**Kick-off: foldable dual camera quadcopter**

Beginners and teenagers want a small quadcopter that they can carry in a school bag, unfold in the living room or the park, and fly without lessons. It needs one camera for the forward view and one looking straight down, so that it can hold its position. This is a cheap product for the toy shelf, and cost matters in every piece. Plan for 100,000 a year.

What it has to do:

- Stow in a compartment of 190 x 165 x 70 mm with nothing taken off.
- Stay below 250 g ready to fly, the limit above which owners must register it.
- Run on a rechargeable 3.7 V supply, hover on 24 W, and hover for 0.16 h on a charge.
- Still climb when the battery is half empty.
- Point the forward camera anywhere from level to at least 50 degrees down, set before take-off.
- Let the user swap the battery without tools, and change a broken propeller with a small screwdriver.
- Show its heading by lamps at dusk.

It will be flown in dry, calm weather and indoors, and it will hit furniture. The battery charges from the 5 V USB lead that we already pack, which has a micro-B plug. Control is by our 2.4 GHz handset. Leave a mount at each rotor for an optional propeller guard; the guards are a separate job.

We are a toy maker with our own tool room, moulding, decorating and assembly lines. Around us are the usual suppliers for electronics, batteries, motors, sheet metal, machined and cast parts, wire goods, rubber, springs, fasteners and packaging.

Please come back with a layout, the main sizes, and an honest check against this list.

The designer's answer:

## What 250 g and the stowage box demand

I budget 241 g ready to fly, or 2.37 N. Each rotor then carries 0.59 N in hover. The other loads are the rotor's reaction torque on its arm, hard landings on one foot, and knocks from furniture.

The box sets the propeller. Hover power falls as the discs grow, so I want the largest propeller that still stows. With two blades it can lie lengthwise beside the body. At 140 mm, four discs need 9.5 W in an ideal hover: √(2.37³ / (2 × 1.2 × 0.0616 m²)).

The rotors stand 166 mm apart across and 158 mm lengthwise, which leaves 18 mm between the nearest discs. Folded, the front and rear rotor axes lie 31 mm apart lengthwise, so the length is 31 + 140 = 171 mm. A 160 mm propeller would need 191 mm, and its discs would overlap in flight.

## Getting 306 mm of rotors into 165 mm

| Choice | Option | Result |
|---|---|---|
| Arms | Fixed | 166 + 26 = 192 mm over the pods: too wide |
| | Hinged to fold upward | Thrust tries to fold the arm: the latch must hold 0.9 N × 41.5 mm = 37 N mm |
| | **Swinging about vertical hinges** | The hinge carries thrust; the catch holds the rotor's torque, 9.4 N mm |
| Drive | Direct, 140 mm propeller | 8 mN m ÷ 0.77 mN m/A = 10 A per motor |
| | Direct, 65 mm propeller | Ideal hover power rises to 9.5 × 140/65 = 20 W, before losses |
| | **One gear stage, 140 mm propeller** | 1.7 mN m at the motor |
| Motor | Brushless | Needs a three-phase controller for each rotor |
| | **Brushed, coreless** | One switch for each motor; brushes wear |

Four forked stubs stand out from the body, with hinges 97 mm apart across and 112 mm lengthwise. The front arms swing back 110° and the rear arms forward 135°. The user turns the front blades crosswise and folds the rear arms, then turns the front blades lengthwise and folds the front arms.

## Holding an arm open with a piece of its own floor

Each arm turns on a 6.6 mm moulded post between two lugs. A screw from below ties the post to the upper lug. Rotor reaction pushes every arm toward folding, so the catch must hold it.

The catch is a tongue cut in the arm's floor, with a ridge that drops into a notch in the lower lug. The tongue is 5.5 mm wide, 2.1 mm thick and 15.5 mm long from ridge to root. In ABS it gives 2,200 × 5.5 × 2.1³ / (4 × 15.5³) = 7.5 N/mm. Lifting it 0.9 mm over a 45° flank at 7.2 mm radius takes 49 N mm before friction, five times the peak rotor torque. The ridge is moulded 0.3 mm too deep for its notch, to take up play; that preload alone holds 7.5 × 0.3 × 7.2 = 16 N mm. Creep will eat some of it, and the arm may then shift slightly at full throttle: with all of it gone, by 9.4 / (7.5 × 7.2) = 0.17 mm at the ridge, or 1.4°. The 0.6 mm of flank left still holds 7.5 × 0.6 × 7.2 = 32 N mm.

## Turning a large propeller with a small motor

An 8.5 x 20 mm motor runs at 46,000 rpm unloaded on 3.7 V, hence 0.77 mN m/A. Its 9-tooth pinion drives a 43-tooth gear of module 0.4. That gives 4.78:1 at 10.4 mm centres.

At full throttle on 3.7 V the rotor needs 8 mN m. The motor gives 8 / 4.78 = 1.7 mN m, which takes 2.2 A, or about 2.7 A with losses. The controller caps each motor at 3 A, the rating of the arm's plug. Four motors then draw 12 A through a 15 A battery connector.

The rotor shaft runs in two oiled bronze bushes, and its head takes thrust under the lower one. The motor stands in the foot, where it needs no length of its own. Propeller wash enters slots in the cap, passes the motor and leaves through the sole.

A propeller of the wrong hand would push down and could flip the aircraft into someone at take-off. An arrow on each arm shows the rotor's direction, but a spigot common to both hands would take either propeller. So the gear's 5 mm spigot has two flats for one hand and three for the other. The tip with three flats is 4.14 mm at its narrowest, and the bore with two opens only 3.75 mm. The tip with two flats is 0.3 mm too big on each side of the bore with three. A wrong hub therefore stands 8 mm high, and its 6 mm screw ends 3.8 mm above the gear. One gear is white and the other black, so that the assembly line can tell them apart.

## Cameras under the nose

The front camera turns on two trunnions in a chin below the body. Two O-rings, squeezed by a fifth, hold it by friction from level to 60° down. A tilt motor would add mass and wiring for a setting made before take-off. The downward camera and the bought video board sit behind it in the same chin.

## A battery that pulls out by its latches

The pack slides in from the tail and plugs itself in. Finger and thumb squeeze two latches moulded on its case and pull by the same grip. The 3.7 V, 1.2 Ah pouch cell has 1.3 mm of height to swell. The charging module and its micro-B socket are in the pack, so it charges outside the aircraft.

## Pieces and how they are made

At 100,000 a year, moulds pay for themselves, and moulding puts hinges, springs and snaps into the plastic. ABS can be painted, plated and welded.

| Piece | Material | Process | What that asks |
|---|---|---|---|
| Upper and lower shells | ABS, 2 mm | Injection moulding | Split at z = 24, sides drafted 4° |
| Visor, chin, camera housing and back, button | ABS | Injection moulding | Bearings open toward the mould's parting |
| Arms and feet, two hands | ABS, mostly 1.4 mm | Injection moulding | Channel halves, split at z = 24 |
| Pod caps, silver band | ABS | Injection moulding, silver paint | A window through each snap loop |
| Spinners | ABS | Injection moulding, chrome | Parted at the rim |
| Propellers, two hands | ABS | Injection moulding | Edges 0.5 mm thick, so that they fill |
| Main gears, two hands | Acetal | Injection moulding | Runs dry |
| Lamp lenses | Clear PS | Injection moulding | Snug in the arm's floor |
| Battery case and lid | ABS | Injection moulding, ultrasonic weld | Lip for location |
| Rotor shaft | Bolt steel 23MnB4 | Cold heading, hardening, grinding | Head and stepped end |
| Flight board | FR4 | Etched and soldered | 1.2 mm thick |
| Barometer pad | Open-cell foam | Die cutting | No adhesive |

Motors with pinions, bushes, cameras, video board, connectors, lamps, power switch, O-rings, cell, charger and 33 tapping screws are bought.

## Leads past a hinge

Two motor leads and two lamp leads run through each hollow arm, round the hinge's eye, and into the stub with a slack loop. They end in a keyed plug on the flight board. The rear leads pass outside the battery bay's walls. The front camera's ribbon has a fold that pays out as it tilts.

Four lamps alike under the arms would not tell nose from tail, so the front arms have white ones and the rear arms red. A red lamp takes 2 V. With 56 Ω on the board in each of its two leads, a full cell drives (4.2 − 2) / 112 = 20 mA through it.

## Building and mending it

1. Press the bushes into each arm, add shaft, gear and motor, lay the leads, screw on the foot with its lamp, red for a rear arm, and snap on the cap.
2. Lay the foam and the video lead in the lower shell, and screw the board over them.
3. Drop the arms on their posts, set the visor and plug in.
4. Close the upper shell with eight screws from below.
5. Plug in the chin's video lead and screw the chin on.
6. Fit propellers and spinners, then slide in the battery.

A propeller change takes a fingernail under the spinner and one screw. A motor takes longer: the fork's lower lug traps the foot, so the chin and the upper shell come off and the arm is lifted out before its three screws free the foot.

## Check against the brief

The model that follows doesn't have the lighter mouldings or the lamps on top of the arms that I call for below, and it can't be released until it has them.

| Target | Verdict |
|---|---|
| Stows in 190 x 165 x 70 mm | Met: 171 x 146 x 60 mm, blades lengthwise |
| Below 250 g | Not shown yet: 241 g on budget, without guards; weigh the first build. Only 9 g is left, which a set of guards may use up, so their mass must be settled along with the lighter mouldings |
| 3.7 V supply | Met: one 3.7 V lithium cell |
| Hover on 24 W for 0.16 h | Missed by estimate. With 60% from the rotor and 55% from motor, gear and switch, 9.5 W becomes 29 W, plus 1.3 W for video: 30 W. Nine tenths of 4.44 Wh then lasts 0.13 h. After video, 24 W lifts only 241 × (22.7 / 28.8)^⅔ = 206 g, so the mouldings must lose at least 35 g, the shells first; how thin they can go and still take knocks has to be worked out and tested. Both efficiencies are guesses, so hover power and time must then be measured |
| Climbs at half charge | To be tested: about 305 g of thrust estimated at 3.7 V, 1.27 times the weight. How far a half-empty cell sags below that at 4 × 2.7 = 11 A must be worked out first |
| Camera to 50° down | Met: 60° |
| Battery without tools, propeller by screwdriver | Met: two finger latches; one cross-head screw under the spinner |
| Guard mounts, micro-B charging | Met: three posts at each rotor; a 5 V charger with that socket in the pack |
| Heading shown by lamps | Missed from behind below eye height, and to be tested at dusk above it: the nose has two lamps of its own, but they shine sideways, so from behind the heading rests on the white lamps under the front arms and the red ones 140 mm behind them. From 10 m away and 2 m below, the two pairs look 140 × 2 / 10 = 28 mm apart. That is over 9 arcminutes, and a good eye parts 1. Below eye height the arms hide these lamps, so each arm must also show its colour on top, by a second lamp and window, and that be tested too |
| 2.4 GHz control, holding position | To be tested, with beginners who have had no lessons: the radio and the downward camera are fitted |
| Hits furniture | To be tested, as are hard landings on one foot; a front arm struck from ahead can fold, at 49 / 41.5 = 1.2 N on its pod, square to the arm and before friction. Its disc then overlaps the rear one, so whether the controller can stop the motors in time, or the catch must hold more, has to be worked out before release |
| Cheap | Not costed: moulds, bought parts and assembly must be priced for 100,000 a year |

The weak spots come from choices I made for cost and mass, and they stay open. Thrust margin is thin, so wind will beat it. The 2 mm shells spend mass that would buy flight time, and must be thinned. The gears are dry and unsealed, so their wear must be measured, and a spigot for each hand costs a second gear to mould and stock.

design.py (build123d, millimetres) builds the pieces and their assembly, and ends with product, the parts list, where each made piece names the folder of its shop programs. Its other words: bodies: what moves as one, the first standing still; joins: how the copies of a body hold; joints: a tree, each at 0 in the pose drawn; after: joints that move first; holds_by: the pair that keeps a setting, or hand, or load; stops: copies that meet at the end of a range; couples: gears, screws, belts and cables; followers: pushed along until they touch; cables: drawn only; order: each copy with the way it comes from, and how far; show: about six seconds of the product at work; comes_out: pulls right out; limbs: a latch, tab or flap that bends as part of its piece; yearly: how many are made in a year; spec: the ratings, loads, sizes and flows of such a product; drives: what moves each axis; balances: it walks, flies, swims or balances. Part 1 of 3:

FILE: design.py
"""Folding dual-camera quadcopter. The nose points to -y, the aircraft's left is +x, and the feet stand on z = 0."""
import functools
import math

from build123d import *


# ---- moulding
WALL = 2  # shells
CASE = 1.5  # chin
THIN = 1.4  # arms and seats of screws
DRAFT, BAR_DRAFT, SIDE_DRAFT = 1, 3, 4
INSIDE_ROUND = 0.5
CRUSH_RIB, CRUSH = 0.9, 0.2  # ribs in press fits: their width, and how tight they are across the seat

# ---- axes
ROTOR_X, ROTOR_Y = 83, 79
ARM_ANGLE = 33.5  # of an open arm to the lateral axis
ARM_LENGTH = 41.5  # hinge to rotor
FRONT_FOLD, REAR_FOLD = 110, 135
FRONT_STUB_ANGLE, REAR_STUB_ANGLE = 37, 28
CAMERA_Y, CAMERA_Z = -67.5, 15.4
CAMERA_TILT = 60

# ---- body
SEAM = 24
BELLY = 16.3
FLOOR = BELLY + WALL
HALF_WIDTH = 23.6
NOSE_X, NOSE_Y, CHEEK_Y = 15.8, -80.7, -61.5  # the nose's corner, and where its facet meets the side
BROW_X, BROW_Y, BROW_CHEEK_Y = 16.3, -84.2, -63
HIP_Y, TAIL_X, TAIL_Y = 47, 19.5, 58
CROWN_HALF, CROWN_POWER = 22, 1.75
CROWN = [(-90, 38.0, 34.4), (-77, 41.0, 37.6), (-62, 43.7, 39.9), (-45, 45.7, 41.4), (-22, 46.5, 41.5), (3, 45.8, 40.6),
         (20, 44.2, 39.1), (33, 42.5, 37.5), (46, 40.1, 35.3), (58, 37.2, 33.1), (72, 33.4, 31.8)]  # y, height in the middle and at the edge
FLOW = [(28, 0.58), (35, 0.25), (43, 0.06), (52, 0), (62, 0)]  # x, and the share of the edge's height that is left over the rear lugs
EDGE_ROUND = 1
BROW_Z, BROW_SLOPE = 36, 40
VISOR_FRONT_Z, VISOR_REAR_Z = 35, 30.5
VISOR_LEAN, FACET_LEAN = 13, 3.5
BEAD_WIDE, BEAD_PROUD = 2, 0.8  # behind each end of the visor
JAW_Z, JAW_END_Y = 22.8, -66  # the nose's underside slopes from here down to the belly
BILGE_X, BILGE_Z, BILGE_SPAN = 17.6, 20.8, (-38, 42)
EYE_Y, EYE_Z, EYE_D = -74.3, 27.4, 3.1
PANEL_HALF, PANEL_FRONT, PANEL_RISE = 9.9, -43.2, 1.2
BAND_WIDTH, BAND_SINK, BAND_PROUD, BAND_BOW = 4.8, 0.3, 0.8, 2.5
BAND_PEGS = [(s * 12.4, y) for s in (-1, 1) for y in (-36, 2, 44)]
PEG_D = 1.6
VENT_X, VENT_FIRST, VENT_PITCH, VENT_COUNT, VENT_SIZE = 5.5, 22, 10, 4, (1.8, 3.6)
BUTTON_Y, BUTTON_D, BUTTON_NECK, BUTTON_LONG, BUTTON_TOP = -24, 8.6, 5.6, 6, 47.9
BUTTON_GAP = 0.45  # all round it
LEAF_LOW, LEAF_THICK, LEAF_WIDE, LEAF_ROOT = 40, 1.2, 3.6, -36.3  # the button's spring leaf
LEAF_SCREW, LEAF_PEG = (0, -38.5), (-4.5, -38.5)
BUTTON_PLAY, BUTTON_BEND = 0.2, 2.5  # over the switch, and degrees to the end of its stroke
SLIT = 0.9  # beside springy tongues
RIB, RIBS = 1.3, range(-13, 48, VENT_PITCH)  # across the upper shell

# ---- forks
STUB_HALF, STUB_LENGTH, STUB_TOP = 9.3, 38, 31.8
FORK_LOW, FORK_HIGH = 20.2, 27.7
STOP_BACK, STOP_SIDE = 5, 5.6  # the open stop, behind and beside the hinge's axis
POST_D, POST_SEAT, POST_PLAY = 6.6, 23.6, 0.2
THRUST_RING = (4.9, 6, 0.05)  # round each post, in both lugs: its radii, and how far it stands out
DETENT_R, DETENT_ANGLE, DETENT_LONG, DETENT_RAMP = 7.2, 15, 1.6, 45  # the ridge
DETENT_LIFT, DETENT_PRELOAD, DETENT_BEND = 0.9, 0.3, 3.6  # on the track, in a notch, and the tongue's degrees
TONGUE_TIP, TONGUE_ROOT, TONGUE_WIDE, TONGUE_THICK = 5.8, 22.5, 5.5, 2.1  # from the hinge
TAIL_SCREW_BACK = 26  # along the rear stub
NOSE_SCREW, NOSE_SEAT, NOSE_EAR = (15, -67.5), 23, 1

# ---- screws: 1.7 x 6 in the body, 1.4 x 5 in the pods, the board and the button, 1.4 x 4 in the arms' bars
BIG, SMALL, SHORT = (1.7, 6), (1.4, 5), (1.4, 4)
BIG_PILOT, BIG_CLEAR, BIG_SINK, BIG_BOSS = 1.35, 2.0, 3.8, 4.0
SMALL_PILOT, SMALL_CLEAR, SMALL_SINK, SMALL_BOSS = 1.1, 1.7, 3.1, 3.4
SINK_BOSS = 6.2
SHELL_SEAT = 21.8

# ---- arm, about its rotor's axis with +x outward
BAR_HALF, BAR_LOW, BAR_HIGH = 7, 20.4, 27.6
POD_R, LOBE_R, POD_TOP = 13, 6.2, 32.5
FOOT = [(24, 0, 13, -10.35, 6.2), (21, -0.9, 12, -10.35, 6.1), (18, -3, 10.5, -10.35, 6), (15, -5.8, 8.6, -10.35, 5.9), (12, -8.4, 6.9, -10.35, 5.8),
        (9, -9.7, 5.8, -10.7, 5.4), (6, -10.7, 4.75, -11.5, 4.6), (3, -11.2, 4.15, -12, 4.05), (0, -11.4, 3.7, -12.2, 3.65)]  # z, and two circles: x and radius
FOOT_ROOM = [(25, 0, 11.6, -10.35, 4.9), (21.5, -0.9, 10.3, -10.35, 4.8), (18.5, -3.1, 8.7, -10.35, 4.7), (15.5, -5.9, 7, -10.35, 4.65), (12.5, -8.4, 5.6, -10.35, 4.6),
             (9.5, -9.55, 4.8, -10.5, 4.4), (6.5, -10.7, 3.75, -11.3, 3.6), (3.8, -11.2, 3.15, -11.8, 3.05), (1.3, -11.5, 2.7, -12, 2.6)]
SOCKET_R, SOCKET_LOW, SOCKET_HIGH = 17.8, 21.4, 28.4  # the socket for a propeller guard
GUARD_POST_R, GUARD_POST_ANGLE, GUARD_POST_D, GUARD_POST_TOP = 15.4, 40, 5, 32.2
GUARD_PIN_D = 4.1  # the posts step down to this over the socket
BARB_Y, BARB_Z, BARB_WIDE, BARB_OUT = 12.7, 29.9, 3.8, 0.75
BARB_PLAY = 0.15  # between a barb and its loop
POD_SEAT, EYE_OUTER = 23, 9.2
BAR_VENT_X, BAR_VENT_PITCH = -19, 3.6
ARROW_X, ARROW_R, ARROW_WIDE, ARROW_DEEP = -29, 5.5, 0.9, 0.25  # shows which way the rotor turns
FOOT_VENTS = [(0.3, -7.9), (-4.9, -5.4)]
LAMP_X, LAMP_Y = -22, -3.65
BAR_SCREW, BAR_SEAT, BAR_SPIGOT = (-28.2, -4.3), 21.7, (2.9, 22.8)  # the spigot's diameter and end
ARM_RIB, TRUSS_Y, TRUSS_LOW = 1.1, 2.7, 24.1
CAP_R, CAP_RIM, CAP_TOP, CAP_TOP_R, CAP_LOBE_TOP, CAP_WALL = 13.4, 35.2, 40.6, 8.2, 36.1, 1.25
PINION_ROOM, PINION_ROOF = 6, 1  # the recess in the cap over the pinion: across, and the wall that is left
LOOP_WIDE, LOOP_THICK, LOOP_LOW, LOOP_ROOT = 8.4, 1.05, 28.5, 34.9
SHOULDER_X, SHOULDER_Y = 7.6, 12.7  # the rim's square corner outboard of each loop

# ---- rotor drive
MODULE, PINION_TEETH, GEAR_TEETH, SHIFT, BACKLASH = 0.4, 9, 43, 0.4, 0.12
TOOTH_LEAD = 0.4  # chamfer on the ends of the teeth that meet first
RATIO = GEAR_TEETH / PINION_TEETH
CENTRES = MODULE * (PINION_TEETH + GEAR_TEETH) / 2
MOTOR_D, MOTOR_L, MOTOR_SHAFT, MOTOR_SHAFT_L = 8.5, 20, 1, 5  # size 8520
MOTOR_TOP, PINION_LOW, PINION_FACE = 29.8, 1.4, 3.3  # the can's face, and the pinion over it
BUSH_BORE, BUSH_D, BUSH_L, BUSH_FLANGE = 2, 4, 3, (5, 0.5)
TOWER_LOW, TOWER_HIGH, TOWER_D, BUSH_SEAT, BUSH_CRUSH = 21, 30.6, 7.2, 2.7, 0.08
SHAFT_D, SHAFT_HEAD, SHAFT_LOW, SHAFT_TOP = 1.96, (3.4, 0.8), 20.3, 43.3
SHAFT_STEP, SHAFT_END_D, KNURL = 32.6, 1.85, (34, 40)  # the end is thinner, so that its knurl passes through the bushes
GEAR_LOW, GEAR_FACE, GEAR_HUB_D = 31.8, 2.2, 5.4
SPIGOT_D, SPIGOT_FLATS, SPIGOT_TOP = 5, 3.6, 49.2  # each flat lies half of the second from the axis
HUB_LOW, HUB_STEP, HUB_WAIST, HUB_TOP, HUB_R = 41.2, 44.2, 51, 53.9, 4.9
PROP_SEAT = 51
BLADE = [(2.5, 3.1, -3.1, 52.9, 51.5, 2.8), (7, 5.3, -5.3, 53, 49.6, 2.8), (12, 7.3, -8.8, 53.1, 46.9, 2.2), (17, 8.1, -12.5, 52.9, 44.8, 1.8), (21, 8.2, -13.7, 52.7, 44.1, 1.65),
         (26, 7.9, -12.5, 52.4, 44.6, 1.6), (33, 7.3, -10.3, 51.9, 45.7, 1.5), (42, 6.5, -8.4, 51.3, 46.8, 1.45), (52, 5.6, -7, 50.8, 47.6, 1.4), (61, 4.8, -5.8, 50.4, 48.1, 1.35),
         (70, 3.9, -4.7, 50, 48.5, 1.25)]  # radius; leading and trailing edge across, then their heights; thickness
TIP_ROUND = 2
BLADE_EDGE, CAMBER = 0.5, 0.06  # a mould needs a land at the edges
BLADE_SHARES, BLADE_FULL = (0, 0.05, 0.15, 0.3, 0.6, 0.88, 1), (0, 0.55, 0.9, 1, 0.97, 0.62, 0)  # along the chord, and how full the section is there
SPINNER_R, SPINNER_LOW, SPINNER_TOP, SPINNER_PLUG = 5, 54.5, 60, 7
SPINNER_CRUSH, PRY_WIDE, PRY_GAP = 0.1, 3, 1

# ---- chin and cameras
CHIN_FRONT, CHIN_BACK, CHIN_LOW, CHIN_HALF, CHIN_FLARE = -71.6, -12, 10.5, 11.3, 41
CHIN_SCREWS = [(s * 8.3, y) for s in (-1, 1) for y in (-61.5, -17)]  # clear of the nose sockets' tails
CHIN_SEAT = 14.4
CHIN_VENTS = (-50, -36)
HOUSING, HOUSING_FRONT, HOUSING_WALL = 9.6, 5.8, 1.15
TRUNNION_D, TRUNNION_END = 3, 7.6
RING_CORD, RING_X, RING_SEAT = 1, 6.75, 4.6  # O-rings 3 x 1, squeezed by a fifth
MODULE_SIDE, MODULE_DEEP, BARREL_D, BARREL_L = 7, 4, 5.6, 1.2
FLOW_CAMERA_Y, VIDEO_Y, VIDEO_SIZE = -19, -40.5, (19, 29)
VIDEO_SOCKET = (5, -5.8, 2.1)  # its mouth, on the video board
RIBBON_BEND = 0.9  # radius in the fold of the front camera's ribbon

# ---- battery and flight board
PACK_HALF, PACK_FRONT, PACK_BACK, PACK_LOW, PACK_HIGH = 17.1, -6.7, 59, 18.5, 32.2
PACK_WALL, PACK_WAIST, PACK_LEAD, PACK_DRAFT = 1.2, 14.1, (1.2, 2.5), 0.6
PACK_FLOOR, PACK_RIM = PACK_LOW + PACK_WALL, PACK_HIGH - PACK_WALL
CELL, CELL_Y = (25, 50, 10), 29.5  # size 102550
LATCH_ROOT, LATCH_Y, LATCH_END, LATCH_TOP = 40, 55.1, 68, 26  # each squeeze latch: root, catch, end of the finger pad, height
LATCH_THICK, LATCH_BARB, LATCH_STOP, LATCH_BEND = 1.8, 1.1, 12.8, 4.3  # the last in degrees
RAIL_X, RAIL_THICK, RAIL_TOP, RAIL_END = 17.35, 1.15, 29, 50  # the bay's side walls
RUNNER_X, GUIDE_PLAY, GUIDE_Y = 10, 0.12, (4, 12)  # the guides close in on the pack between these
TABS, TAB_X = (-20, 2, 24), (20.45, 21.45)  # they locate the upper shell, and clip the rear arms' leads to the bay's walls
CHARGER_X, CHARGER_Y, CHARGER_SIZE, USB_SIZE = 14, -5.3, (0.8, 16, 10), (2.6, 5.5, 7.5)  # on edge in the pack's nose; USB micro-B
BOARD_HALF, BOARD_FRONT, BOARD_BACK, BOARD_Z, BOARD_T = 19, -62, -8, 22.8, 1.2
BOARD_TOP = BOARD_Z + BOARD_T
BOARD_SCREWS = [(s * 16, y) for s in (-1, 1) for y in (-58.8, -11.4)]
BOARD_HOLE, BOARD_ROUND = 1.7, 1.5
ARM_SOCKET_X, ARM_SOCKET_Y = 14.6, (-44.5, -25.5)  # front and rear
NOSE_SOCKET_X, NOSE_SOCKET_Y = 5.8, -57.4
INLET_Y, SWITCH_Y, BAROMETER, AERIAL = -7, -26, (-5, -34), (8, -51.5)  # the barometer hangs under the board
FOAM = (8, 5)  # side and thickness of the pad under the barometer; the board squeezes it by 0.5
SWITCH_H, SWITCH_TRAVEL = 9.5, 0.25


def tan(angle):
    return math.tan(math.radians(angle))


def polar(r, angle, about=(0, 0)):
    return (about[0] + r * math.cos(math.radians(angle)), about[1] + r * math.sin(math.radians(angle)))


def both_sides(half):
    """A closed outline from its +x half, listed from front to back."""
    return [*half, *[(-x, y) for x, y in reversed(half)]]


def box(x0, x1, y0, y1):
    x0, x1, y0, y1 = *sorted((x0, x1)), *sorted((y0, y1))
    return [(x0, y0), (x1, y0), (x1, y1), (x0, y1)]


def shifted(points, by):
    """The outline with each side moved inward; by is one distance, or one for each side."""
    sides = list(zip(points, [*points[1:], points[0]]))
    way = math.copysign(1, sum(a[0] * b[1] - b[0] * a[1] for a, b in sides))
    lines = []
    for (a, b), d in zip(sides, by if isinstance(by, list) else [by] * len(sides)):
        nx, ny = way * (a[1] - b[1]) / math.dist(a, b), way * (b[0] - a[0]) / math.dist(a, b)
        lines.append((nx, ny, nx * a[0] + ny * a[1] + d))
    return [((c * q - b * r) / (a * q - b * p), (a * r - c * p) / (a * q - b * p)) for (a, b, c), (p, q, r) in zip([lines[-1], *lines], lines)]


def flat(points, z=0):
    return Face(Wire.make_polygon([(x, y, z) for x, y in points]))


def pad(points, z0, z1, angle=DRAFT, mode=Mode.ADD):
    """Raises an outline from z0 to z1, narrowing by the draft (one angle, or one for each side)."""
    by = [abs(z1 - z0) * tan(a) for a in angle] if isinstance(angle, list) else abs(z1 - z0) * tan(angle)
    if angle:
        loft([flat(points, z0), flat(shifted(points, by), z1)], ruled=True, mode=mode)
    else:
        extrude(flat(points, z0), z1 - z0, dir=(0, 0, 1), mode=mode)


def boss(places, z0, z1, d, angle=DRAFT, mode=Mode.ADD):
    """Round bosses, or holes, d across at z0 and narrowing toward z1."""
    high, turn = abs(z1 - z0), (180 * (z1 < z0), 0, 0)
    with Locations(*[Location((x, y, z0), turn) for x, y in places]):
        if angle:
            Cone(d / 2, d / 2 - high * tan(angle), high, align=(Align.CENTER, Align.CENTER, Align.MIN), mode=mode)
        else:
            Cylinder(d / 2, high, align=(Align.CENTER, Align.CENTER, Align.MIN), mode=mode)


def bore(places, z0, z1, d, angle=0):
    boss(places, z0, z1, d, angle, Mode.SUBTRACT)


def hoop(places, z0, z1, r0, r1):
    """Ring ribs from the radius r0 to r1, with their root at z0."""
    with BuildPart() as rings:
        boss(places, z0, z1, 2 * r1)
        bore(places, z0, z1, 2 * r0, -DRAFT)
    add(rings.part)


def crush_ribs(r, angles, z0, z1, about=(0, 0), draft=0):
    """Round ribs with their axes on the radius r, pointed at z0 to lead the other part in."""
    places, shoulder = [polar(r, a, about) for a in angles], z0 + math.copysign(0.6, z1 - z0)
    boss(places, shoulder, z1, CRUSH_RIB, -draft)
    boss(places, shoulder, z0, CRUSH_RIB, 25)


def rib(a, b, z0, z1, wide=ARM_RIB):
    """A rib from a to b, with its root at z0."""
    heading = math.degrees(math.atan2(b[1] - a[1], b[0] - a[0]))
    pad([polar(wide / 2, heading + turn, end) for end, turn in ((a, 90), (a, -90), (b, -90), (b, 90))], z0, z1, 0.6)


def across(profile, x0, x1, mode=Mode.ADD):
    """Extrudes a side view (y, z) from x0 to x1."""
    extrude(Face(Wire.make_polygon([(x0, y, z) for y, z in profile])), x1 - x0, dir=(1, 0, 0), mode=mode)


def along(profile, y0, y1, mode=Mode.ADD):
    """Extrudes a front view (x, z) from y0 to y1."""
    extrude(Face(Wire.make_polygon([(x, y0, z) for x, z in profile])), y1 - y0, dir=(0, 1, 0), mode=mode)


def turned(profile, mode=Mode.ADD):
    """Revolves a half section (r, z) about z."""
    revolve(Face(Wire.make_polygon([(r, 0, z) for r, z in profile])), Axis.Z, mode=mode)


class Corner:
    """One of the four arms: left is 1 or -1, front is True or False. Hand 1 folds anticlockwise, and its rotor turns clockwise."""

    def __init__(self, name, left, front, propeller):
        back = -1 if front else 1
        heading = lambda angle: back * angle if left > 0 else 180 - back * angle
        self.name, self.left, self.front, self.propeller, self.hand = name, left, front, propeller, -left * back
        self.angle, self.stub_angle = heading(ARM_ANGLE), heading(FRONT_STUB_ANGLE if front else REAR_STUB_ANGLE)
        self.fold = FRONT_FOLD if front else REAR_FOLD
        self.rotor = (left * ROTOR_X, back * ROTOR_Y)
        self.hinge = polar(-ARM_LENGTH, self.angle, self.rotor)
        self.motor = polar(-CENTRES, self.angle, self.rotor)
        self.place = Location((*self.rotor, 0), (0, 0, self.angle))

    def at(self, u, v, angle=None):
        """A point u along the open arm from its hinge, and v to the side that it folds to."""
        angle = self.angle if angle is None else angle
        return polar(v * self.hand, angle + 90, polar(u, angle, self.hinge))

    def on_stub(self, u, v):
        return self.at(u, v, self.stub_angle)


CORNERS = [Corner("front left", 1, True, 40), Corner("rear right", -1, False, 51), Corner("front right", -1, True, 72), Corner("rear left", 1, False, -45)]
HINGES = [c.hinge for c in CORNERS]
TAIL_SCREWS = [c.on_stub(-TAIL_SCREW_BACK, 0) for c in CORNERS if not c.front]
NOSE_SCREWS = [(s * NOSE_SCREW[0], NOSE_SCREW[1]) for s in (-1, 1)]
GATE_POST = (*CORNERS[1].on_stub(-21, -4.8), 22.8)  # the upper shell is filled through this post in a rear stub
VISOR_GATE = (6, NOSE_Y + WALL / 2 + 0.1, SEAM)  # the visor is filled here, on its lower edge
SEAM_PLAN = both_sides([(NOSE_X, NOSE_Y), (HALF_WIDTH, CHEEK_Y), (HALF_WIDTH, HIP_Y), (TAIL_X, TAIL_Y)])
BROW_PLAN = both_sides([(BROW_X, BROW_Y), (HALF_WIDTH, BROW_CHEEK_Y), (HALF_WIDTH, HIP_Y), (TAIL_X, TAIL_Y)])
FACET = math.degrees(math.atan2(HALF_WIDTH - NOSE_X, CHEEK_Y - NOSE_Y))  # the nose's side facets look so far forward


# ------------------------------------------------------------------ the body's skin

@functools.cache
def crown():
    """All that lies under the back's surface, which flows out into the rear lugs."""
    sections = []
    for y, middle, edge in CROWN:
        half = [(x, middle - (middle - edge) * (x / CROWN_HALF) ** CROWN_POWER) for x in (7, 14, CROWN_HALF)]
        half += [(x, STUB_TOP + (edge - STUB_TOP) * share) for x, share in FLOW]
        line = [*[(-x, z) for x, z in reversed(half)], (0, middle - 0.15), *half]
        top = Edge.make_spline([Vector(x, y, z) for x, z in line], parameters=[x for x, _ in line])
        a, b = top @ 0, top @ 1
        sections.append(Wire([top, *Wire.make_polygon([b, (b.X, y, 0), (a.X, y, 0), a], close=False).edges()]))
    return Solid.make_loft(sections)


def under_crown(rise):
    return crown().moved(Location((0, 0, rise)))


def back_height(x, y):
    return max(v.Z for v in crown().intersect(Edge.make_line((x, y, 10), (x, y, 60))).vertices())


def stub(corner, z0, z1, inset):
    """A fork's stub, round at the hinge, drafted away from the seam."""
    ends = []
    for z in (z0, z1):
        half = STUB_HALF - inset - (z - SEAM) * math.copysign(tan(SIDE_DRAFT), z1 - z0)
        with BuildSketch(Plane.XY.offset(z)) as end:
            with Locations(corner.on_stub(-STUB_LENGTH / 2, 0)):
                SlotCenterToCenter(STUB_LENGTH, 2 * half, rotation=corner.stub_angle)
        ends.append(end.sketch)
    with BuildPart() as part:
        loft(ends, ruled=True)
    return part.part


def panel_outline(grow, z):
    """The raised panel on the back, seen from above: bowed at the front and open at the tail."""
    x, y = PANEL_HALF + grow, PANEL_FRONT - grow * 0.85
    with BuildSketch(Plane.XY.offset(z)) as outline:
        with BuildLine():
            ThreePointArc((-x, y), (0, y - BAND_BOW * x / 15), (x, y))
            Polyline((x, y), (x, TAIL_Y + 8), (-x, TAIL_Y + 8), (-x, y))
        make_face()
        fillet(outline.vertices().group_by(Axis.Y)[0], 2.5 + grow * 0.5)
    return outline.sketch


def on_back(outer, inner, rise, sink=None):
    """The strip between two of the panel's outlines (or all inside one), from sink to rise over the crown."""
    with BuildPart() as layer:
        extrude(panel_outline(outer, 28), 25)
        if inner is not None:
            extrude(panel_outline(inner, 27), 27, mode=Mode.SUBTRACT)
        add(under_crown(rise), mode=Mode.INTERSECT)
        if sink is not None:
            add(under_crown(sink), mode=Mode.SUBTRACT)
    return layer.part


@functools.cache
def upper_hull(wall=0):
    """The upper half's outside without the panel; with wall, the room inside it."""
    low = SEAM - bool(wall)
    with BuildPart() as hull:
        pad(shifted(BROW_PLAN, wall + (low - SEAM) * tan(SIDE_DRAFT)), low, 50, SIDE_DRAFT)
        brow = (0, BROW_Y + (BROW_Z - SEAM) * tan(SIDE_DRAFT), BROW_Z)
        split(bisect_by=Plane(brow, z_dir=(0, -tan(BROW_SLOPE), 1)).offset(-wall), keep=Keep.BOTTOM)
        for s in (-1, 1):
            split(bisect_by=Plane((s * (BROW_X - 1.5), *brow[1:]), z_dir=(s * 0.62, -0.42, 0.66)).offset(-wall), keep=Keep.BOTTOM)
        add([stub(c, low, 45, wall) for c in CORNERS if not c.front])
        add(under_crown(-wall), mode=Mode.INTERSECT)
        if not wall:
            fillet([e for e in hull.faces().sort_by(SortBy.AREA).filter_by(lambda f: f.center().Z > STUB_TOP)[-1].edges()], EDGE_ROUND)
        for c in CORNERS:
            if c.front:
                add(front_stub(c, low, wall))
    return hull.part


def front_stub(corner, low, wall):
    """A front stub's top has a facet that falls toward the root of its rear edge."""
    ridge = [(*corner.on_stub(u, v), z) for u, v, z in ((3, -1, STUB_TOP), (-31, 2.5, STUB_TOP), (-28, STUB_HALF, STUB_TOP - 1))]
    normal = (Vector(ridge[1]) - Vector(ridge[0])).cross(Vector(ridge[2]) - Vector(ridge[0]))
    with BuildPart() as top:
        add(stub(corner, low, STUB_TOP - wall, wall))
        fillet(top.edges().group_by(Axis.Z)[-1], INSIDE_ROUND if wall else EDGE_ROUND)
        split(bisect_by=Plane(ridge[0], z_dir=normal * math.copysign(1, normal.Z)).offset(-wall), keep=Keep.BOTTOM)
    return top.part


def jaw_plane():
    """The nose's underside."""
    return Plane((0, JAW_END_Y, BELLY), z_dir=(0, JAW_Z - BELLY, JAW_END_Y - NOSE_Y))


@functools.cache
def lower_hull(wall=0):
    """The lower half's outside; with wall, the room inside it."""
    high = SEAM + bool(wall)
    with BuildPart() as hull:
        pad(shifted(SEAM_PLAN, wall - (high - SEAM) * tan(SIDE_DRAFT)), high, BELLY + wall, SIDE_DRAFT)
        split(bisect_by=jaw_plane().offset(wall), keep=Keep.TOP)
        rise = (BILGE_Z - BELLY) / (HALF_WIDTH - BILGE_X)
        foot = BELLY + wall * math.hypot(1, rise)
        for s in (-1, 1):
            along([(s * (BILGE_X - 4), foot - 4 * rise), (s * 27, foot + (27 - BILGE_X) * rise), (s * 27, 10)], *BILGE_SPAN, mode=Mode.SUBTRACT)
        for c in CORNERS:
            lug = stub(c, high, BELLY + wall, wall)
            add(lug.fillet(INSIDE_ROUND if wall else EDGE_ROUND * 1.5, lug.edges().group_by(Axis.Z)[0]))
    return hull.part


def fork_gap(corner):
    """What the arm sweeps between the lugs: from the open stop round to the folded stop."""
    side = BAR_HALF + 0.05
    folded = lambda u: corner.at(*polar(u, corner.fold, polar(side, corner.fold + 90)))
    return [corner.at(-STOP_BACK - 0.05, -13), corner.at(-STOP_BACK - 0.05, 0), folded(0 if corner.front else 4), folded(17 if corner.front else 22), corner.at(13, 15), corner.at(13, -13)]


def visor_gap(play=0):
    """The visor's opening in the upper shell, from the side."""
    slope = (VISOR_FRONT_Z - VISOR_REAR_Z) / (CHEEK_Y - BROW_Y - 1)
    return shifted([(CHEEK_Y - 0.2, SEAM - 2), (CHEEK_Y - 0.9, VISOR_REAR_Z), (BROW_Y - 3, VISOR_FRONT_Z + 3 * slope), (BROW_Y - 3, SEAM - 2)], play)


def stop_rib(corner):
    return [corner.at(u, v) for u, v in box(-STOP_BACK + 0.3, -STOP_BACK - 1.6, -STOP_SIDE, -STUB_HALF - 1)]


def detent_ridge(lift, z, grow=0):
    """The detent's ridge at a height, about the hinge, with the tongue lifted so far."""
    half = 0.35 + (z - lift - FORK_LOW + DETENT_LIFT) / tan(DETENT_RAMP)
    return [polar(v, DETENT_ANGLE + 90, polar(DETENT_R + u, DETENT_ANGLE)) for u, v in box(-DETENT_LONG / 2 - grow, DETENT_LONG / 2 + grow, -half, half)]


def bay_mouth():
    """The battery's opening in the tail, from behind."""
    x = PACK_HALF + 0.3
    return [(-x - 0.5, SEAM - 2), (x + 0.5, SEAM - 2), (x, PACK_HIGH + 0.3), (-x, PACK_HIGH + 0.3)]


# ------------------------------------------------------------------ shells

def button_outline(z, grow=0):
    """Round, with a short neck toward the nose that keeps it from turning."""
    with BuildSketch(Plane.XY.offset(z)) as outline:
        with Locations((0, BUTTON_Y)):
            Circle(BUTTON_D / 2 + grow)
            Rectangle(BUTTON_NECK + 2 * grow, BUTTON_LONG + grow, align=(Align.CENTER, Align.MAX))
    return outline.sketch


def make_upper_shell():
    with BuildPart() as room:
        add(upper_hull(WALL))
        add(on_back(-WALL, None, PANEL_RISE - WALL) & back_limit(WALL + 1))
        for c in CORNERS:
            pad(stop_rib(c), SEAM - 1, STUB_TOP, -DRAFT, Mode.SUBTRACT)
        for s in (-1, 1):  # guides over the battery
            pad(box(s * 15, s * (15 + RIB), RIBS[0], TAIL_Y - 6), PACK_HIGH + 0.3, 48, -0.6, Mode.SUBTRACT)
            pad(box(s * 15, s * (15 + RIB), RIBS[0], GUIDE_Y[0] - 2), PACK_HIGH + GUIDE_PLAY, PACK_HIGH + 0.3, 0, Mode.SUBTRACT)
        for y in RIBS:
            pad(box(-15.6, 15.6, y - RIB / 2, y + RIB / 2), PACK_HIGH + 0.6, 48, -0.6, Mode.SUBTRACT)
    with BuildPart() as shell:
        add(upper_hull())
        add(on_back(BAND_WIDTH + 0.3, 0, 3, -BAND_SINK), mode=Mode.SUBTRACT)
        add(on_back(0, None, PANEL_RISE, -1) & back_limit())
        add(room.part, mode=Mode.SUBTRACT)
        for c in CORNERS:
            pad(fork_gap(c), SEAM, FORK_HIGH, BAR_DRAFT, Mode.SUBTRACT)
            if c.front:  # the notch at the root of the facet
                pad([c.on_stub(u, v) for u, v in ((-28.5, 3.4), (-20, 2.4), (-23.5, 6.8), (-28.5, 6.8))], STUB_TOP + 1, STUB_TOP - 1.1, 3, Mode.SUBTRACT)
        for s in (-1, 1):
            pad(box(s * (HALF_WIDTH - 1), s * (HALF_WIDTH + BEAD_PROUD), CHEEK_Y - 1.4, CHEEK_Y - 0.4 + BEAD_WIDE), SEAM, VISOR_REAR_Z + 0.6, SIDE_DRAFT)
        across(visor_gap(), -26, 26, Mode.SUBTRACT)
        along(bay_mouth(), TAIL_Y - 5, TAIL_Y + 2, Mode.SUBTRACT)
        # screw bosses
        boss(HINGES, STUB_TOP - 1.2, POST_SEAT + THIN, BIG_BOSS + 0.1, 0.6)
        hoop(HINGES, STUB_TOP - 1.2, FORK_HIGH - THRUST_RING[2], *THRUST_RING[:2])
        for places, low in ((TAIL_SCREWS, SHELL_SEAT + THIN), (NOSE_SCREWS, SEAM + NOSE_EAR)):
            boss(places, low, back_height(*places[0]) - 1.2, BIG_BOSS, -0.6)
        bore(HINGES, SEAM, POST_SEAT + BIG[1] + 0.8, BIG_PILOT)
        bore(TAIL_SCREWS + NOSE_SCREWS, SHELL_SEAT, NOSE_SEAT + BIG[1] + 0.8, BIG_PILOT)
        boss([GATE_POST[:2]], GATE_POST[2], back_height(*GATE_POST[:2]) - 1.2, 2.2, -0.6)
        bore(BAND_PEGS, 34, 50, PEG_D + 0.3)
        # the button's opening, and the boss and peg for its leaf
        extrude(button_outline(LEAF_LOW, BUTTON_GAP), BUTTON_TOP - LEAF_LOW + 1, mode=Mode.SUBTRACT)
        for place, d in ((LEAF_SCREW, SMALL_BOSS), (LEAF_PEG, PEG_D + 0.8)):
            boss([place], LEAF_LOW + LEAF_THICK, back_height(*place), d, -DRAFT)
        boss([LEAF_PEG], LEAF_LOW + LEAF_THICK, LEAF_LOW - 0.4, PEG_D, 5)
        bore([LEAF_SCREW], LEAF_LOW, LEAF_LOW + SMALL[1] + 0.6, SMALL_PILOT)
        with BuildSketch(Plane.XY.offset(34)):
            with Locations((0, VENT_FIRST + VENT_PITCH * (VENT_COUNT - 1) / 2)):
                with GridLocations(2 * VENT_X, VENT_PITCH, 2, VENT_COUNT):
                    SlotOverall(VENT_SIZE[1], VENT_SIZE[0], rotation=90)
        extrude(amount=16, mode=Mode.SUBTRACT)
    return shell.part


def back_limit(inset=0):
    """The panel ends with the tail's wall."""
    with BuildPart() as limit:
        pad(shifted(BROW_PLAN, inset), SEAM, 52, SIDE_DRAFT)
    return limit.part


def make_power_button():
    """It hangs on a spring leaf that is screwed to the upper shell, with play over the switch, so that no tolerance holds the switch down."""
    (x, y), eye_r = LEAF_SCREW, LEAF_ROOT - LEAF_SCREW[1]
    with BuildPart() as button:
        boss([(0, BUTTON_Y)], BUTTON_TOP, LEAF_LOW, BUTTON_D, -DRAFT)
        pad(box(-BUTTON_NECK / 2, BUTTON_NECK / 2, BUTTON_Y - BUTTON_LONG, BUTTON_Y), BUTTON_TOP, LEAF_LOW, -DRAFT)
        fillet(button.edges().group_by(Axis.Z)[-1], 0.4)
        # leaf, eye and stem
        pad(box(-LEAF_WIDE / 2, LEAF_WIDE / 2, y, BUTTON_Y), LEAF_LOW, LEAF_LOW + LEAF_THICK, 0)
        with BuildSketch(Plane.XY.offset(LEAF_LOW)):
            with Locations(((x + LEAF_PEG[0]) / 2, y)):
                SlotCenterToCenter(x - LEAF_PEG[0], 2 * eye_r)
        extrude(amount=LEAF_THICK)
        bore([LEAF_SCREW, LEAF_PEG], LEAF_LOW, LEAF_LOW + LEAF_THICK, SMALL_CLEAR)
        bore([(0, BUTTON_Y)], LEAF_LOW, BUTTON_TOP - 1.4, BUTTON_D - 2.4, DRAFT)
        pad(box(-BUTTON_NECK / 2 + 1.2, BUTTON_NECK / 2 - 1.2, BUTTON_Y - BUTTON_LONG + 1.1, SWITCH_Y - 1.45), LEAF_LOW, BUTTON_TOP - 2.4, DRAFT, Mode.SUBTRACT)
        boss([(0, SWITCH_Y)], BUTTON_TOP - 1, BOARD_TOP + SWITCH_H + BUTTON_PLAY, 2.8, 0.8)
    return button.part


def make_silver_band():
    with BuildPart() as band:
        add(on_back(BAND_WIDTH + 0.15, 0.15, BAND_PROUD, -BAND_SINK))
        add(on_back(BAND_WIDTH / 2 + 0.65, BAND_WIDTH / 2 - 0.35, 3, BAND_PROUD - 0.2), mode=Mode.SUBTRACT)
        pad(box(-20, 20, TAIL_Y - 1.8, TAIL_Y + 10), 20, 50, 0, Mode.SUBTRACT)
        for x, y in BAND_PEGS:
            boss([(x, y)], back_height(x, y) + 0.1, back_height(x, y) - 2.6, PEG_D)
    return band.part


def make_lower_shell():
    with BuildPart() as room:
        add(lower_hull(WALL))
        for c in CORNERS:
            pad(stop_rib(c), SEAM + 1, BELLY, -DRAFT, Mode.SUBTRACT)
        bore(TAIL_SCREWS + NOSE_SCREWS, SEAM + 1, BELLY, SINK_BOSS, -DRAFT)
        pad(box(-6.4, 6.4, -79, -69.5), JAW_Z - 1, BELLY, -DRAFT, Mode.SUBTRACT)  # the hood over the camera
        for s in (-1, 1):
            for y in TABS:
                pad(box(s * (TAB_X[0] - 0.02), s * 23, y - 2.5, y + 2.5), SEAM + 1, BELLY, -DRAFT, Mode.SUBTRACT)
    with BuildPart() as shell:
        add(lower_hull())
        add(room.part, mode=Mode.SUBTRACT)
        for c in CORNERS:
            pad(fork_gap(c), SEAM, FORK_LOW, BAR_DRAFT, Mode.SUBTRACT)
        # the battery's bay: walls that part it from the arms' leads, runners, guides that centre it on its plug, stops, and the jambs that its latches catch
        pad(box(-RAIL_X - 0.05, RAIL_X + 0.05, TAIL_Y - 5, TAIL_Y + 2), FLOOR, SEAM + 1, -0.6, Mode.SUBTRACT)
        across([(TAIL_Y - 2, FLOOR), (TAIL_Y + 1, FLOOR), (TAIL_Y + 1, FLOOR - 1.1)], -RAIL_X, RAIL_X, Mode.SUBTRACT)
        for s in (-1, 1):
            for y in TABS:
                pad(box(s * TAB_X[0], s * TAB_X[1], y - 2.4, y + 2.4), SEAM, SEAM + 1.5, 3)
            pad(box(s * RAIL_X, s * (RAIL_X + RAIL_THICK), PACK_FRONT, RAIL_END), FLOOR - 0.5, RAIL_TOP, 0.55)
            across([(PACK_FRONT, FLOOR - 0.2), (PACK_FRONT, PACK_LOW), (TAIL_Y - 5, PACK_LOW), (TAIL_Y - 1.5, FLOOR - 0.2)], s * RUNNER_X - RIB / 2, s * RUNNER_X + RIB / 2)
            guide, wall = s * (PACK_HALF + GUIDE_PLAY), s * (RAIL_X + 0.3)
            pad([(guide, PACK_FRONT + 1), (guide, GUIDE_Y[0]), (s * (RAIL_X + 0.1), GUIDE_Y[1]), (wall, GUIDE_Y[1]), (wall, PACK_FRONT + 1)], FLOOR - 0.5, FLOOR + 2.5, 0)
            pad(box(s * (RUNNER_X - 1), s * (RAIL_X + RAIL_THICK), PACK_FRONT - 1.3, PACK_FRONT), FLOOR - 0.5, BOARD_Z - 0.3, 0.5)
            barb = PACK_HALF + LATCH_BARB + 0.3
            pad(box(s * (RAIL_X + 0.06), s * (barb + 0.4), LATCH_Y + 0.2, TAIL_Y - 1), FLOOR - 0.5, SEAM, 0.6)
            pad(box(s * RAIL_X, s * barb, RAIL_END + 1, LATCH_Y + 0.2), FLOOR, SEAM + 1, -0.6, Mode.SUBTRACT)
        pad(box(VISOR_GATE[0] - 1.2, VISOR_GATE[0] + 1.2, VISOR_GATE[1] - 0.6, NOSE_Y + 5), SEAM, SEAM - 0.5, 5, Mode.SUBTRACT)  # clears the visor's gate
        # hinge posts, each with the screw's seat and a socket for the upper shell's boss
        boss(HINGES, FLOOR - 0.5, FORK_HIGH - 0.1, POST_D + 0.1, 0.65)
        bore(HINGES, BELLY, POST_SEAT, BIG_SINK + 0.2, DRAFT)
        bore(HINGES, FORK_HIGH, POST_SEAT + THIN, BIG_BOSS + 0.25, DRAFT)
        bore(TAIL_SCREWS, SEAM, SHELL_SEAT + THIN, BIG_BOSS + 0.25, DRAFT)
        bore(TAIL_SCREWS, BELLY, SHELL_SEAT, BIG_SINK + 0.2, DRAFT)
        bore(NOSE_SCREWS, BELLY, NOSE_SEAT, BIG_SINK + 0.2, DRAFT)
        bore(HINGES + TAIL_SCREWS + NOSE_SCREWS, BELLY, FORK_HIGH, BIG_CLEAR)
        # in each lower lug, a thrust ring, and a track for the arm's detent with a notch at each end of the fold
        hoop(HINGES, FLOOR - 0.2, FORK_LOW + THRUST_RING[2], *THRUST_RING[:2])
        for c in CORNERS:
            ends = sorted(c.angle + c.hand * (DETENT_ANGLE + a) for a in (-22, c.fold + 22))
            extrude(sector(THRUST_RING[1] - 0.3, DETENT_R + DETENT_LONG / 2 + 0.8, *ends, FLOOR - 0.2, c.hinge), FORK_LOW - FLOOR + 0.2, dir=(0, 0, 1))
            for turn in (0, c.fold):
                notch = lambda z: flat([c.at(u, v, c.angle + c.hand * turn) for u, v in detent_ridge(DETENT_PRELOAD, z, 0.2)], z)
                loft([notch(FORK_LOW + 0.1), notch(FORK_LOW - DETENT_LIFT)], ruled=True, mode=Mode.SUBTRACT)
        # four ribs, between which the barometer's foam lies dry and open to the air
        for a in range(0, 360, 90):
            rib(polar(FOAM[0] / 2, a, BAROMETER), polar(FOAM[0] / 2 + 1.6, a, BAROMETER), FLOOR - 0.2, FLOOR + 2.5)
        # bosses for the flight board and the chin
        boss(BOARD_SCREWS, FLOOR - 0.5, BOARD_Z, SMALL_BOSS + 0.2)
        bore(BOARD_SCREWS, BOARD_Z, FLOOR - 0.2, SMALL_PILOT)
        boss(CHIN_SCREWS, FLOOR - 0.5, CHIN_SEAT + BIG[1] + 0.4, BIG_BOSS)
        bore(CHIN_SCREWS, BELLY, BOARD_Z, BIG_PILOT)
        # the camera's pocket, whose roof is its level stop, and the pads that close its bearings
        x = HOUSING / 2 + 0.25
        pad(box(-x, x, -75.6, -69), BELLY - 1, CAMERA_Z + HOUSING / 2, 0.5, Mode.SUBTRACT)
        pad(box(-x, x, -70.5, -61.5), BELLY - 1, JAW_Z, 0.5, Mode.SUBTRACT)
        for s in (-1, 1):
            pad(box(s * (x + 0.05), s * (RING_X - 0.75), CAMERA_Y - 1.45, CAMERA_Y + 1.45), BELLY + 1.5, BELLY, 0)
        with Locations(Location((0, CAMERA_Y, CAMERA_Z), (0, 90, 0))):
            Cylinder(TRUNNION_D / 2 + 0.1, 2 * TRUNNION_END, mode=Mode.SUBTRACT)
            with Locations(*[(0, 0, s * (RING_X + 0.25)) for s in (-1, 1)]):
                Cylinder(RING_SEAT / 2, 1.8, mode=Mode.SUBTRACT)
        pad(box(-5, 5, -58.5, -53), BELLY - 1, FLOOR + 0.1, 0, Mode.SUBTRACT)  # for the video lead and its plug
    return shell.part


def visor_hull(wall, low=SEAM):
    plan = both_sides([(NOSE_X, NOSE_Y), (HALF_WIDTH + 3 * tan(FACET), CHEEK_Y + 3)])
    leans = [-FACET_LEAN, 0, -FACET_LEAN, -VISOR_LEAN]
    with BuildPart() as hull:
        pad(shifted(plan, [wall * (1 if a else -1) + (low - SEAM) * tan(a) for a in leans]), low, VISOR_FRONT_Z + 1 + bool(wall), leans)
    return hull.part


def eye(side):
    """A nose lamp's place: z sideways out of the facet, from its outer face."""
    x = NOSE_X + (EYE_Y - NOSE_Y) * tan(FACET) + (EYE_Z - SEAM) * tan(FACET_LEAN) / math.cos(math.radians(FACET))
    return Plane((side * x, EYE_Y, EYE_Z), x_dir=(0, 0, 1), z_dir=(side, 0, 0)).location * Rotation(0, 0, 90)


def make_visor():
    with BuildPart() as room:
        add(visor_hull(WALL, SEAM - 1))
        for s in (-1, 1):  # ears that the nose screws clamp
            x, y = NOSE_SCREW
            pad([(s * (x - 2.8), y + 2.8), (s * (x - 2.8), y - 2), (s * (x + 1), y - 6), (s * 25, y - 6), (s * 25, y + 2.8)], SEAM - 2, SEAM + NOSE_EAR, 0, Mode.SUBTRACT)
    with BuildPart() as visor:
        add(visor_hull(0))
        add(room.part, mode=Mode.SUBTRACT)
        across(visor_gap(0.1), -30, 30, Mode.INTERSECT)
        bore(NOSE_SCREWS, SEAM - 1, SEAM + 2, BIG_CLEAR)
        with Locations(eye(1), eye(-1)):
            Cylinder(EYE_D / 2, 2 * WALL + 2.4, mode=Mode.SUBTRACT)
            with Locations((0, 0, 0.45)):
                Cone(EYE_D / 2, EYE_D / 2 + 1.7, 2.5, mode=Mode.SUBTRACT)
    return visor.part


# ------------------------------------------------------------------ chin and cameras

def chin_hull(wall):
    flares = [-CHIN_FLARE, -35, -CHIN_FLARE, -2]
    plan = both_sides([(CHIN_HALF, CHIN_FRONT), (CHIN_HALF, CHIN_BACK)])
    with BuildPart() as hull:
        pad(shifted(plan, [wall / math.cos(math.radians(a)) + wall * tan(a) for a in flares]), CHIN_LOW + wall, BELLY + 3 + bool(wall), flares)
    return hull.part


def belly_profile(drop=0):
    """The lower shell's underside and all above it, from the side."""
    return [(NOSE_Y, JAW_Z - drop), (JAW_END_Y, BELLY - drop), (10, BELLY - drop), (10, 40), (NOSE_Y, 40)]


def camera_slot(mode=Mode.SUBTRACT):
    """The chin's slot for the camera; its slanted back is the stop for full tilt."""
    x, tilt = HOUSING / 2 + 0.2, math.radians(CAMERA_TILT)
    stop = lambda z: CAMERA_Y + (HOUSING / 2 + (z - CAMERA_Z) * math.cos(tilt)) / math.sin(tilt)
    loft([flat(box(-x, x, CHIN_FRONT - 2, stop(z)), z) for z in (CHIN_LOW - 0.5, CHIN_LOW + CASE + 0.1)], ruled=True, mode=mode)
    pad(box(-x, x, CHIN_FRONT - 2, CAMERA_Y), CHIN_LOW + CASE, BELLY + 5, -0.6, mode)


def make_chin():
    x, floor = HOUSING / 2 + 0.2, CHIN_LOW + CASE
    with BuildPart() as room:
        add(chin_hull(CASE))
        bore(CHIN_SCREWS, BELLY + 5, CHIN_LOW, SINK_BOSS - 0.2, -0.5)
        for s in (-1, 1):  # cheeks that bear the camera
            pad(box(s * x, s * (TRUNNION_END + 1.4), CHIN_FRONT, CAMERA_Y + 3.6), CHIN_LOW + CASE, BELLY + 5, 0.6, Mode.SUBTRACT)
    with BuildPart() as chin:
        add(chin_hull(0))
        add(room.part, mode=Mode.SUBTRACT)
        across(belly_profile(), -25, 25, Mode.SUBTRACT)
        camera_slot()
        # on each side a bearing, then the seat that squeezes the friction ring
        for s in (-1, 1):
            for d, x0, x1 in ((TRUNNION_D + 0.2, 0, RING_X), (RING_SEAT, RING_X - 0.65, TRUNNION_END + 0.3)):
                with BuildSketch(Plane.YZ.offset(s * x0)):
                    with Locations((CAMERA_Y, CAMERA_Z + 3)):
                        SlotCenterToCenter(6, d, rotation=90)
                extrude(amount=s * (x1 - x0), mode=Mode.SUBTRACT)
        bore(CHIN_SCREWS, CHIN_LOW, CHIN_SEAT, BIG_SINK + 0.1, DRAFT)
        bore(CHIN_SCREWS, CHIN_LOW, BELLY + 1, BIG_CLEAR)
        # pocket and window of the downward camera, and ledges for the video board
        side = MODULE_SIDE / 2 + 0.1
        for y in (FLOW_CAMERA_Y - side - 1, FLOW_CAMERA_Y + side):
            pad(box(-3, 3, y, y + 1), floor - 0.2, floor + 2, 0)
        bore([(0, FLOW_CAMERA_Y)], CHIN_LOW - 1, floor + 1, BARREL_D + 0.1)
        for s in (-1, 1):
            y = VIDEO_Y + s * (VIDEO_SIZE[1] / 2 - 1.5)
            pad(box(-4.5, 4.5, y - 1, y + 1), floor - 0.2, floor + 0.5, 0)
            for y in CHIN_VENTS:
                pad(box(s * (CHIN_HALF + 0.7), s * (CHIN_HALF + 1.9), y - 4.5, y + 4.5), CHIN_LOW, BELLY, 0, Mode.SUBTRACT)
    return chin.part


def make_camera_housing():
    """About its tilt axis (x), looking along +z."""
    h = HOUSING / 2
    with BuildPart() as housing:
        pad(box(-h, h, -h, h), 0, HOUSING_FRONT, 0.6)
        fillet(housing.edges().group_by(Axis.Z)[-1], 0.5)
        with Locations(Rotation(0, 90, 0)):
            Cylinder(TRUNNION_D / 2, 2 * TRUNNION_END)
        chamfer([edge for end in (0, -1) for edge in housing.edges().group_by(Axis.X)[end]], 0.3)
        inner = h - HOUSING_WALL
        pad(box(-inner, inner, -inner, inner), 0, HOUSING_FRONT - HOUSING_WALL, DRAFT, Mode.SUBTRACT)
        pad(box(-inner, inner, -inner, inner), 0, -TRUNNION_D, 0, Mode.SUBTRACT)
        bore([(0, 0)], 1, HOUSING_FRONT, BARREL_D + 0.1)
        bore([(0, 0)], HOUSING_FRONT, HOUSING_FRONT - 0.3, BARREL_D + 1.1, 60)
    return housing.part


def make_camera_back():
    """A half barrel that closes the housing; the ribbon leaves through its slot."""
    h = HOUSING / 2
    with BuildPart() as back:
        with Locations(Rotation(0, 90, 0)):
            Cylinder(h, HOUSING + 1)
        pad(box(-h, h, -h - 1, h + 1), 0, -h - 1, DRAFT, Mode.INTERSECT)
        with BuildPart(mode=Mode.SUBTRACT):
            with Locations(Rotation(0, 90, 0)):
                Cylinder(h - HOUSING_WALL, HOUSING)
            pad(box(-h + HOUSING_WALL, h - HOUSING_WALL, -h, h), 0, -h, DRAFT, Mode.INTERSECT)
        with Locations(Rotation(0, 90, 0)):
            Cylinder(TRUNNION_D / 2 + 0.03, HOUSING + 1, mode=Mode.SUBTRACT)
        pad(box(-2.8, 2.8, -0.5, 0.5), -2, -h - 1, 0, Mode.SUBTRACT)
    return back.part


def make_friction_ring():
    with BuildPart() as ring:
        Torus((TRUNNION_D + RING_CORD) / 2, RING_CORD / 2)
    return ring.part


def make_camera_module():
    """Looks along +z; its shoulder lies on z = 0."""
    h = MODULE_SIDE / 2
    with BuildPart() as module:
        pad(box(-h, h, -h, h), 0, -MODULE_DEEP, 0)
        boss([(0, 0)], 0, BARREL_L, BARREL_D, 0)
        bore([(0, 0)], 0.3, 0.7, 4.2)  # the lens's seat, behind a lip
        bore([(0, 0)], 0.7, BARREL_L, 3.8)
    return module.part


def make_camera_lens():
    with BuildPart() as lens:
        with BuildSketch(Plane.XZ):
            with BuildLine():
                Polyline((0, BARREL_L), (0, 0.3), (2.1, 0.3), (2.1, 0.7), (1.9, 0.7), (1.9, 0.8))
                RadiusArc((1.9, 0.8), (0, BARREL_L), -4.7)
            make_face()
        revolve()
    return lens.part


def make_video_board():
    w, l = VIDEO_SIZE[0] / 2, VIDEO_SIZE[1] / 2
    with BuildPart() as board:
        pad(box(-w, w, -l, l), 0, 0.8, 0)
        pad(box(-8, 0.5, -3, 8), 0.8, 2.8, 0)  # the radio's can
        pad(box(2, 8.5, 2.5, 9), 0.8, 1.7, 0)  # video processor
        for s in (-1, 1):  # ribbon sockets
            pad(box(-4.5, 4.5, s * (l - 3.5), s * (l - 0.3)), 0.8, 2, 0)
        x, y, z = VIDEO_SOCKET  # supply and serial socket, JST SH
        pad(box(x - 3, x + 3, y - 4.25, y), 0.8, z + 1.4, 0)
        along(box(x - 2.5, x + 2.5, z - 0.9, z + 0.9), y - 3, y, Mode.SUBTRACT)
    return board.part


def make_video_plug():
    """JST SH with four ways; the socket's mouth lies at the origin."""
    with BuildPart() as housing:
        along(box(-2.51, 2.51, -0.91, 0.91), -3, 0)
        along(box(-3.3, 3.3, -1.2, 1.4), 0, 2)
    return housing.part


# ------------------------------------------------------------------ arms

def egg(z, x0, r0, x1, r1):
    """The outline round two circles on the arm's axis."""
    turn = 90 + math.degrees(math.asin((r0 - r1) / (x0 - x1)))
    big, small = [[(*polar(r, a, (x, 0)), z) for a in angles] for r, x, angles in ((r0, x0, (-turn, 0, turn)), (r1, x1, (turn, 180, -turn)))]
    return Face(Wire([Edge.make_three_point_arc(*big), Edge.make_line(big[2], small[0]), Edge.make_three_point_arc(*small), Edge.make_line(small[2], big[0])]))


def bar_outline(z, inset):
    """The bar from the pod to the hinge's eye, with the heel that meets the open stop."""
    r, hinge = BAR_HALF - inset, (-ARM_LENGTH, 0)
    heel = (-ARM_LENGTH - STOP_BACK + inset, -r)
    notch = (heel[0], -math.sqrt(r * r - (STOP_BACK - inset) ** 2))
    line = Wire.make_polygon([(*p, z) for p in (notch, heel, (-7, -r), (-7, r), (-ARM_LENGTH, r))], close=False)
    return Face(Wire([*line.edges(), Edge.make_three_point_arc((-ARM_LENGTH, r, z), (*polar(r, 180, hinge), z), (*notch, z))]))

def bar(z1, wall=0):
    """One half of the bar, from the seam to z1; with wall, its room."""
    way = math.copysign(1, z1 - SEAM)
    z0, z1 = SEAM - way * bool(wall), z1 - way * wall
    with BuildPart() as half:
        loft([bar_outline(z, wall + (z - SEAM) * way * tan(BAR_DRAFT)) for z in (z0, z1)], ruled=True)
        if not wall:
            chamfer([e for e in half.edges().group_by(Axis.Z)[-(way > 0)] if e.center().X < -8], 0.6)
    return half.part


def sector(r0, r1, a0, a1, z, about=(0, 0)):
    outer, inner = [[(*polar(r, a, about), z) for a in (a0, (a0 + a1) / 2, a1)] for r in (r1, r0)]
    return Face(Wire([Edge.make_three_point_arc(*outer), Edge.make_line(outer[2], inner[2]), Edge.make_three_point_arc(*inner[::-1]), Edge.make_line(inner[0], outer[0])]))


GUARD_POSTS = [polar(GUARD_POST_R, s * GUARD_POST_ANGLE) for s in (-1, 1)]
TONGUE_Y = polar(DETENT_R, DETENT_ANGLE)[1]
KEY_R, KEY_ANGLE = SOCKET_R - THIN, 28  # the pocket in the cover, under the guard's socket
WIRE_GATE = (55, 200, 23.6, BAR_HIGH - THIN)  # the leads' opening round the eye: from and to what angle, and heights


def wire_gate(mode=Mode.SUBTRACT):
    a0, a1, z0, z1 = WIRE_GATE
    extrude(sector(4.9, BAR_HALF + 1.5, a0, a1, z0, (-ARM_LENGTH, 0)), z1 - z0, dir=(0, 0, 1), mode=mode)


def barb_flats(mode=Mode.SUBTRACT):
    for s in (-1, 1):
        pad([(s * x, s * y) for x, y in box(-BARB_WIDE / 2, BARB_WIDE / 2, BARB_Y, BARB_Y + 2.3)], BARB_Z, SEAM - 1, [-0.8, -3, -3, -3], mode)
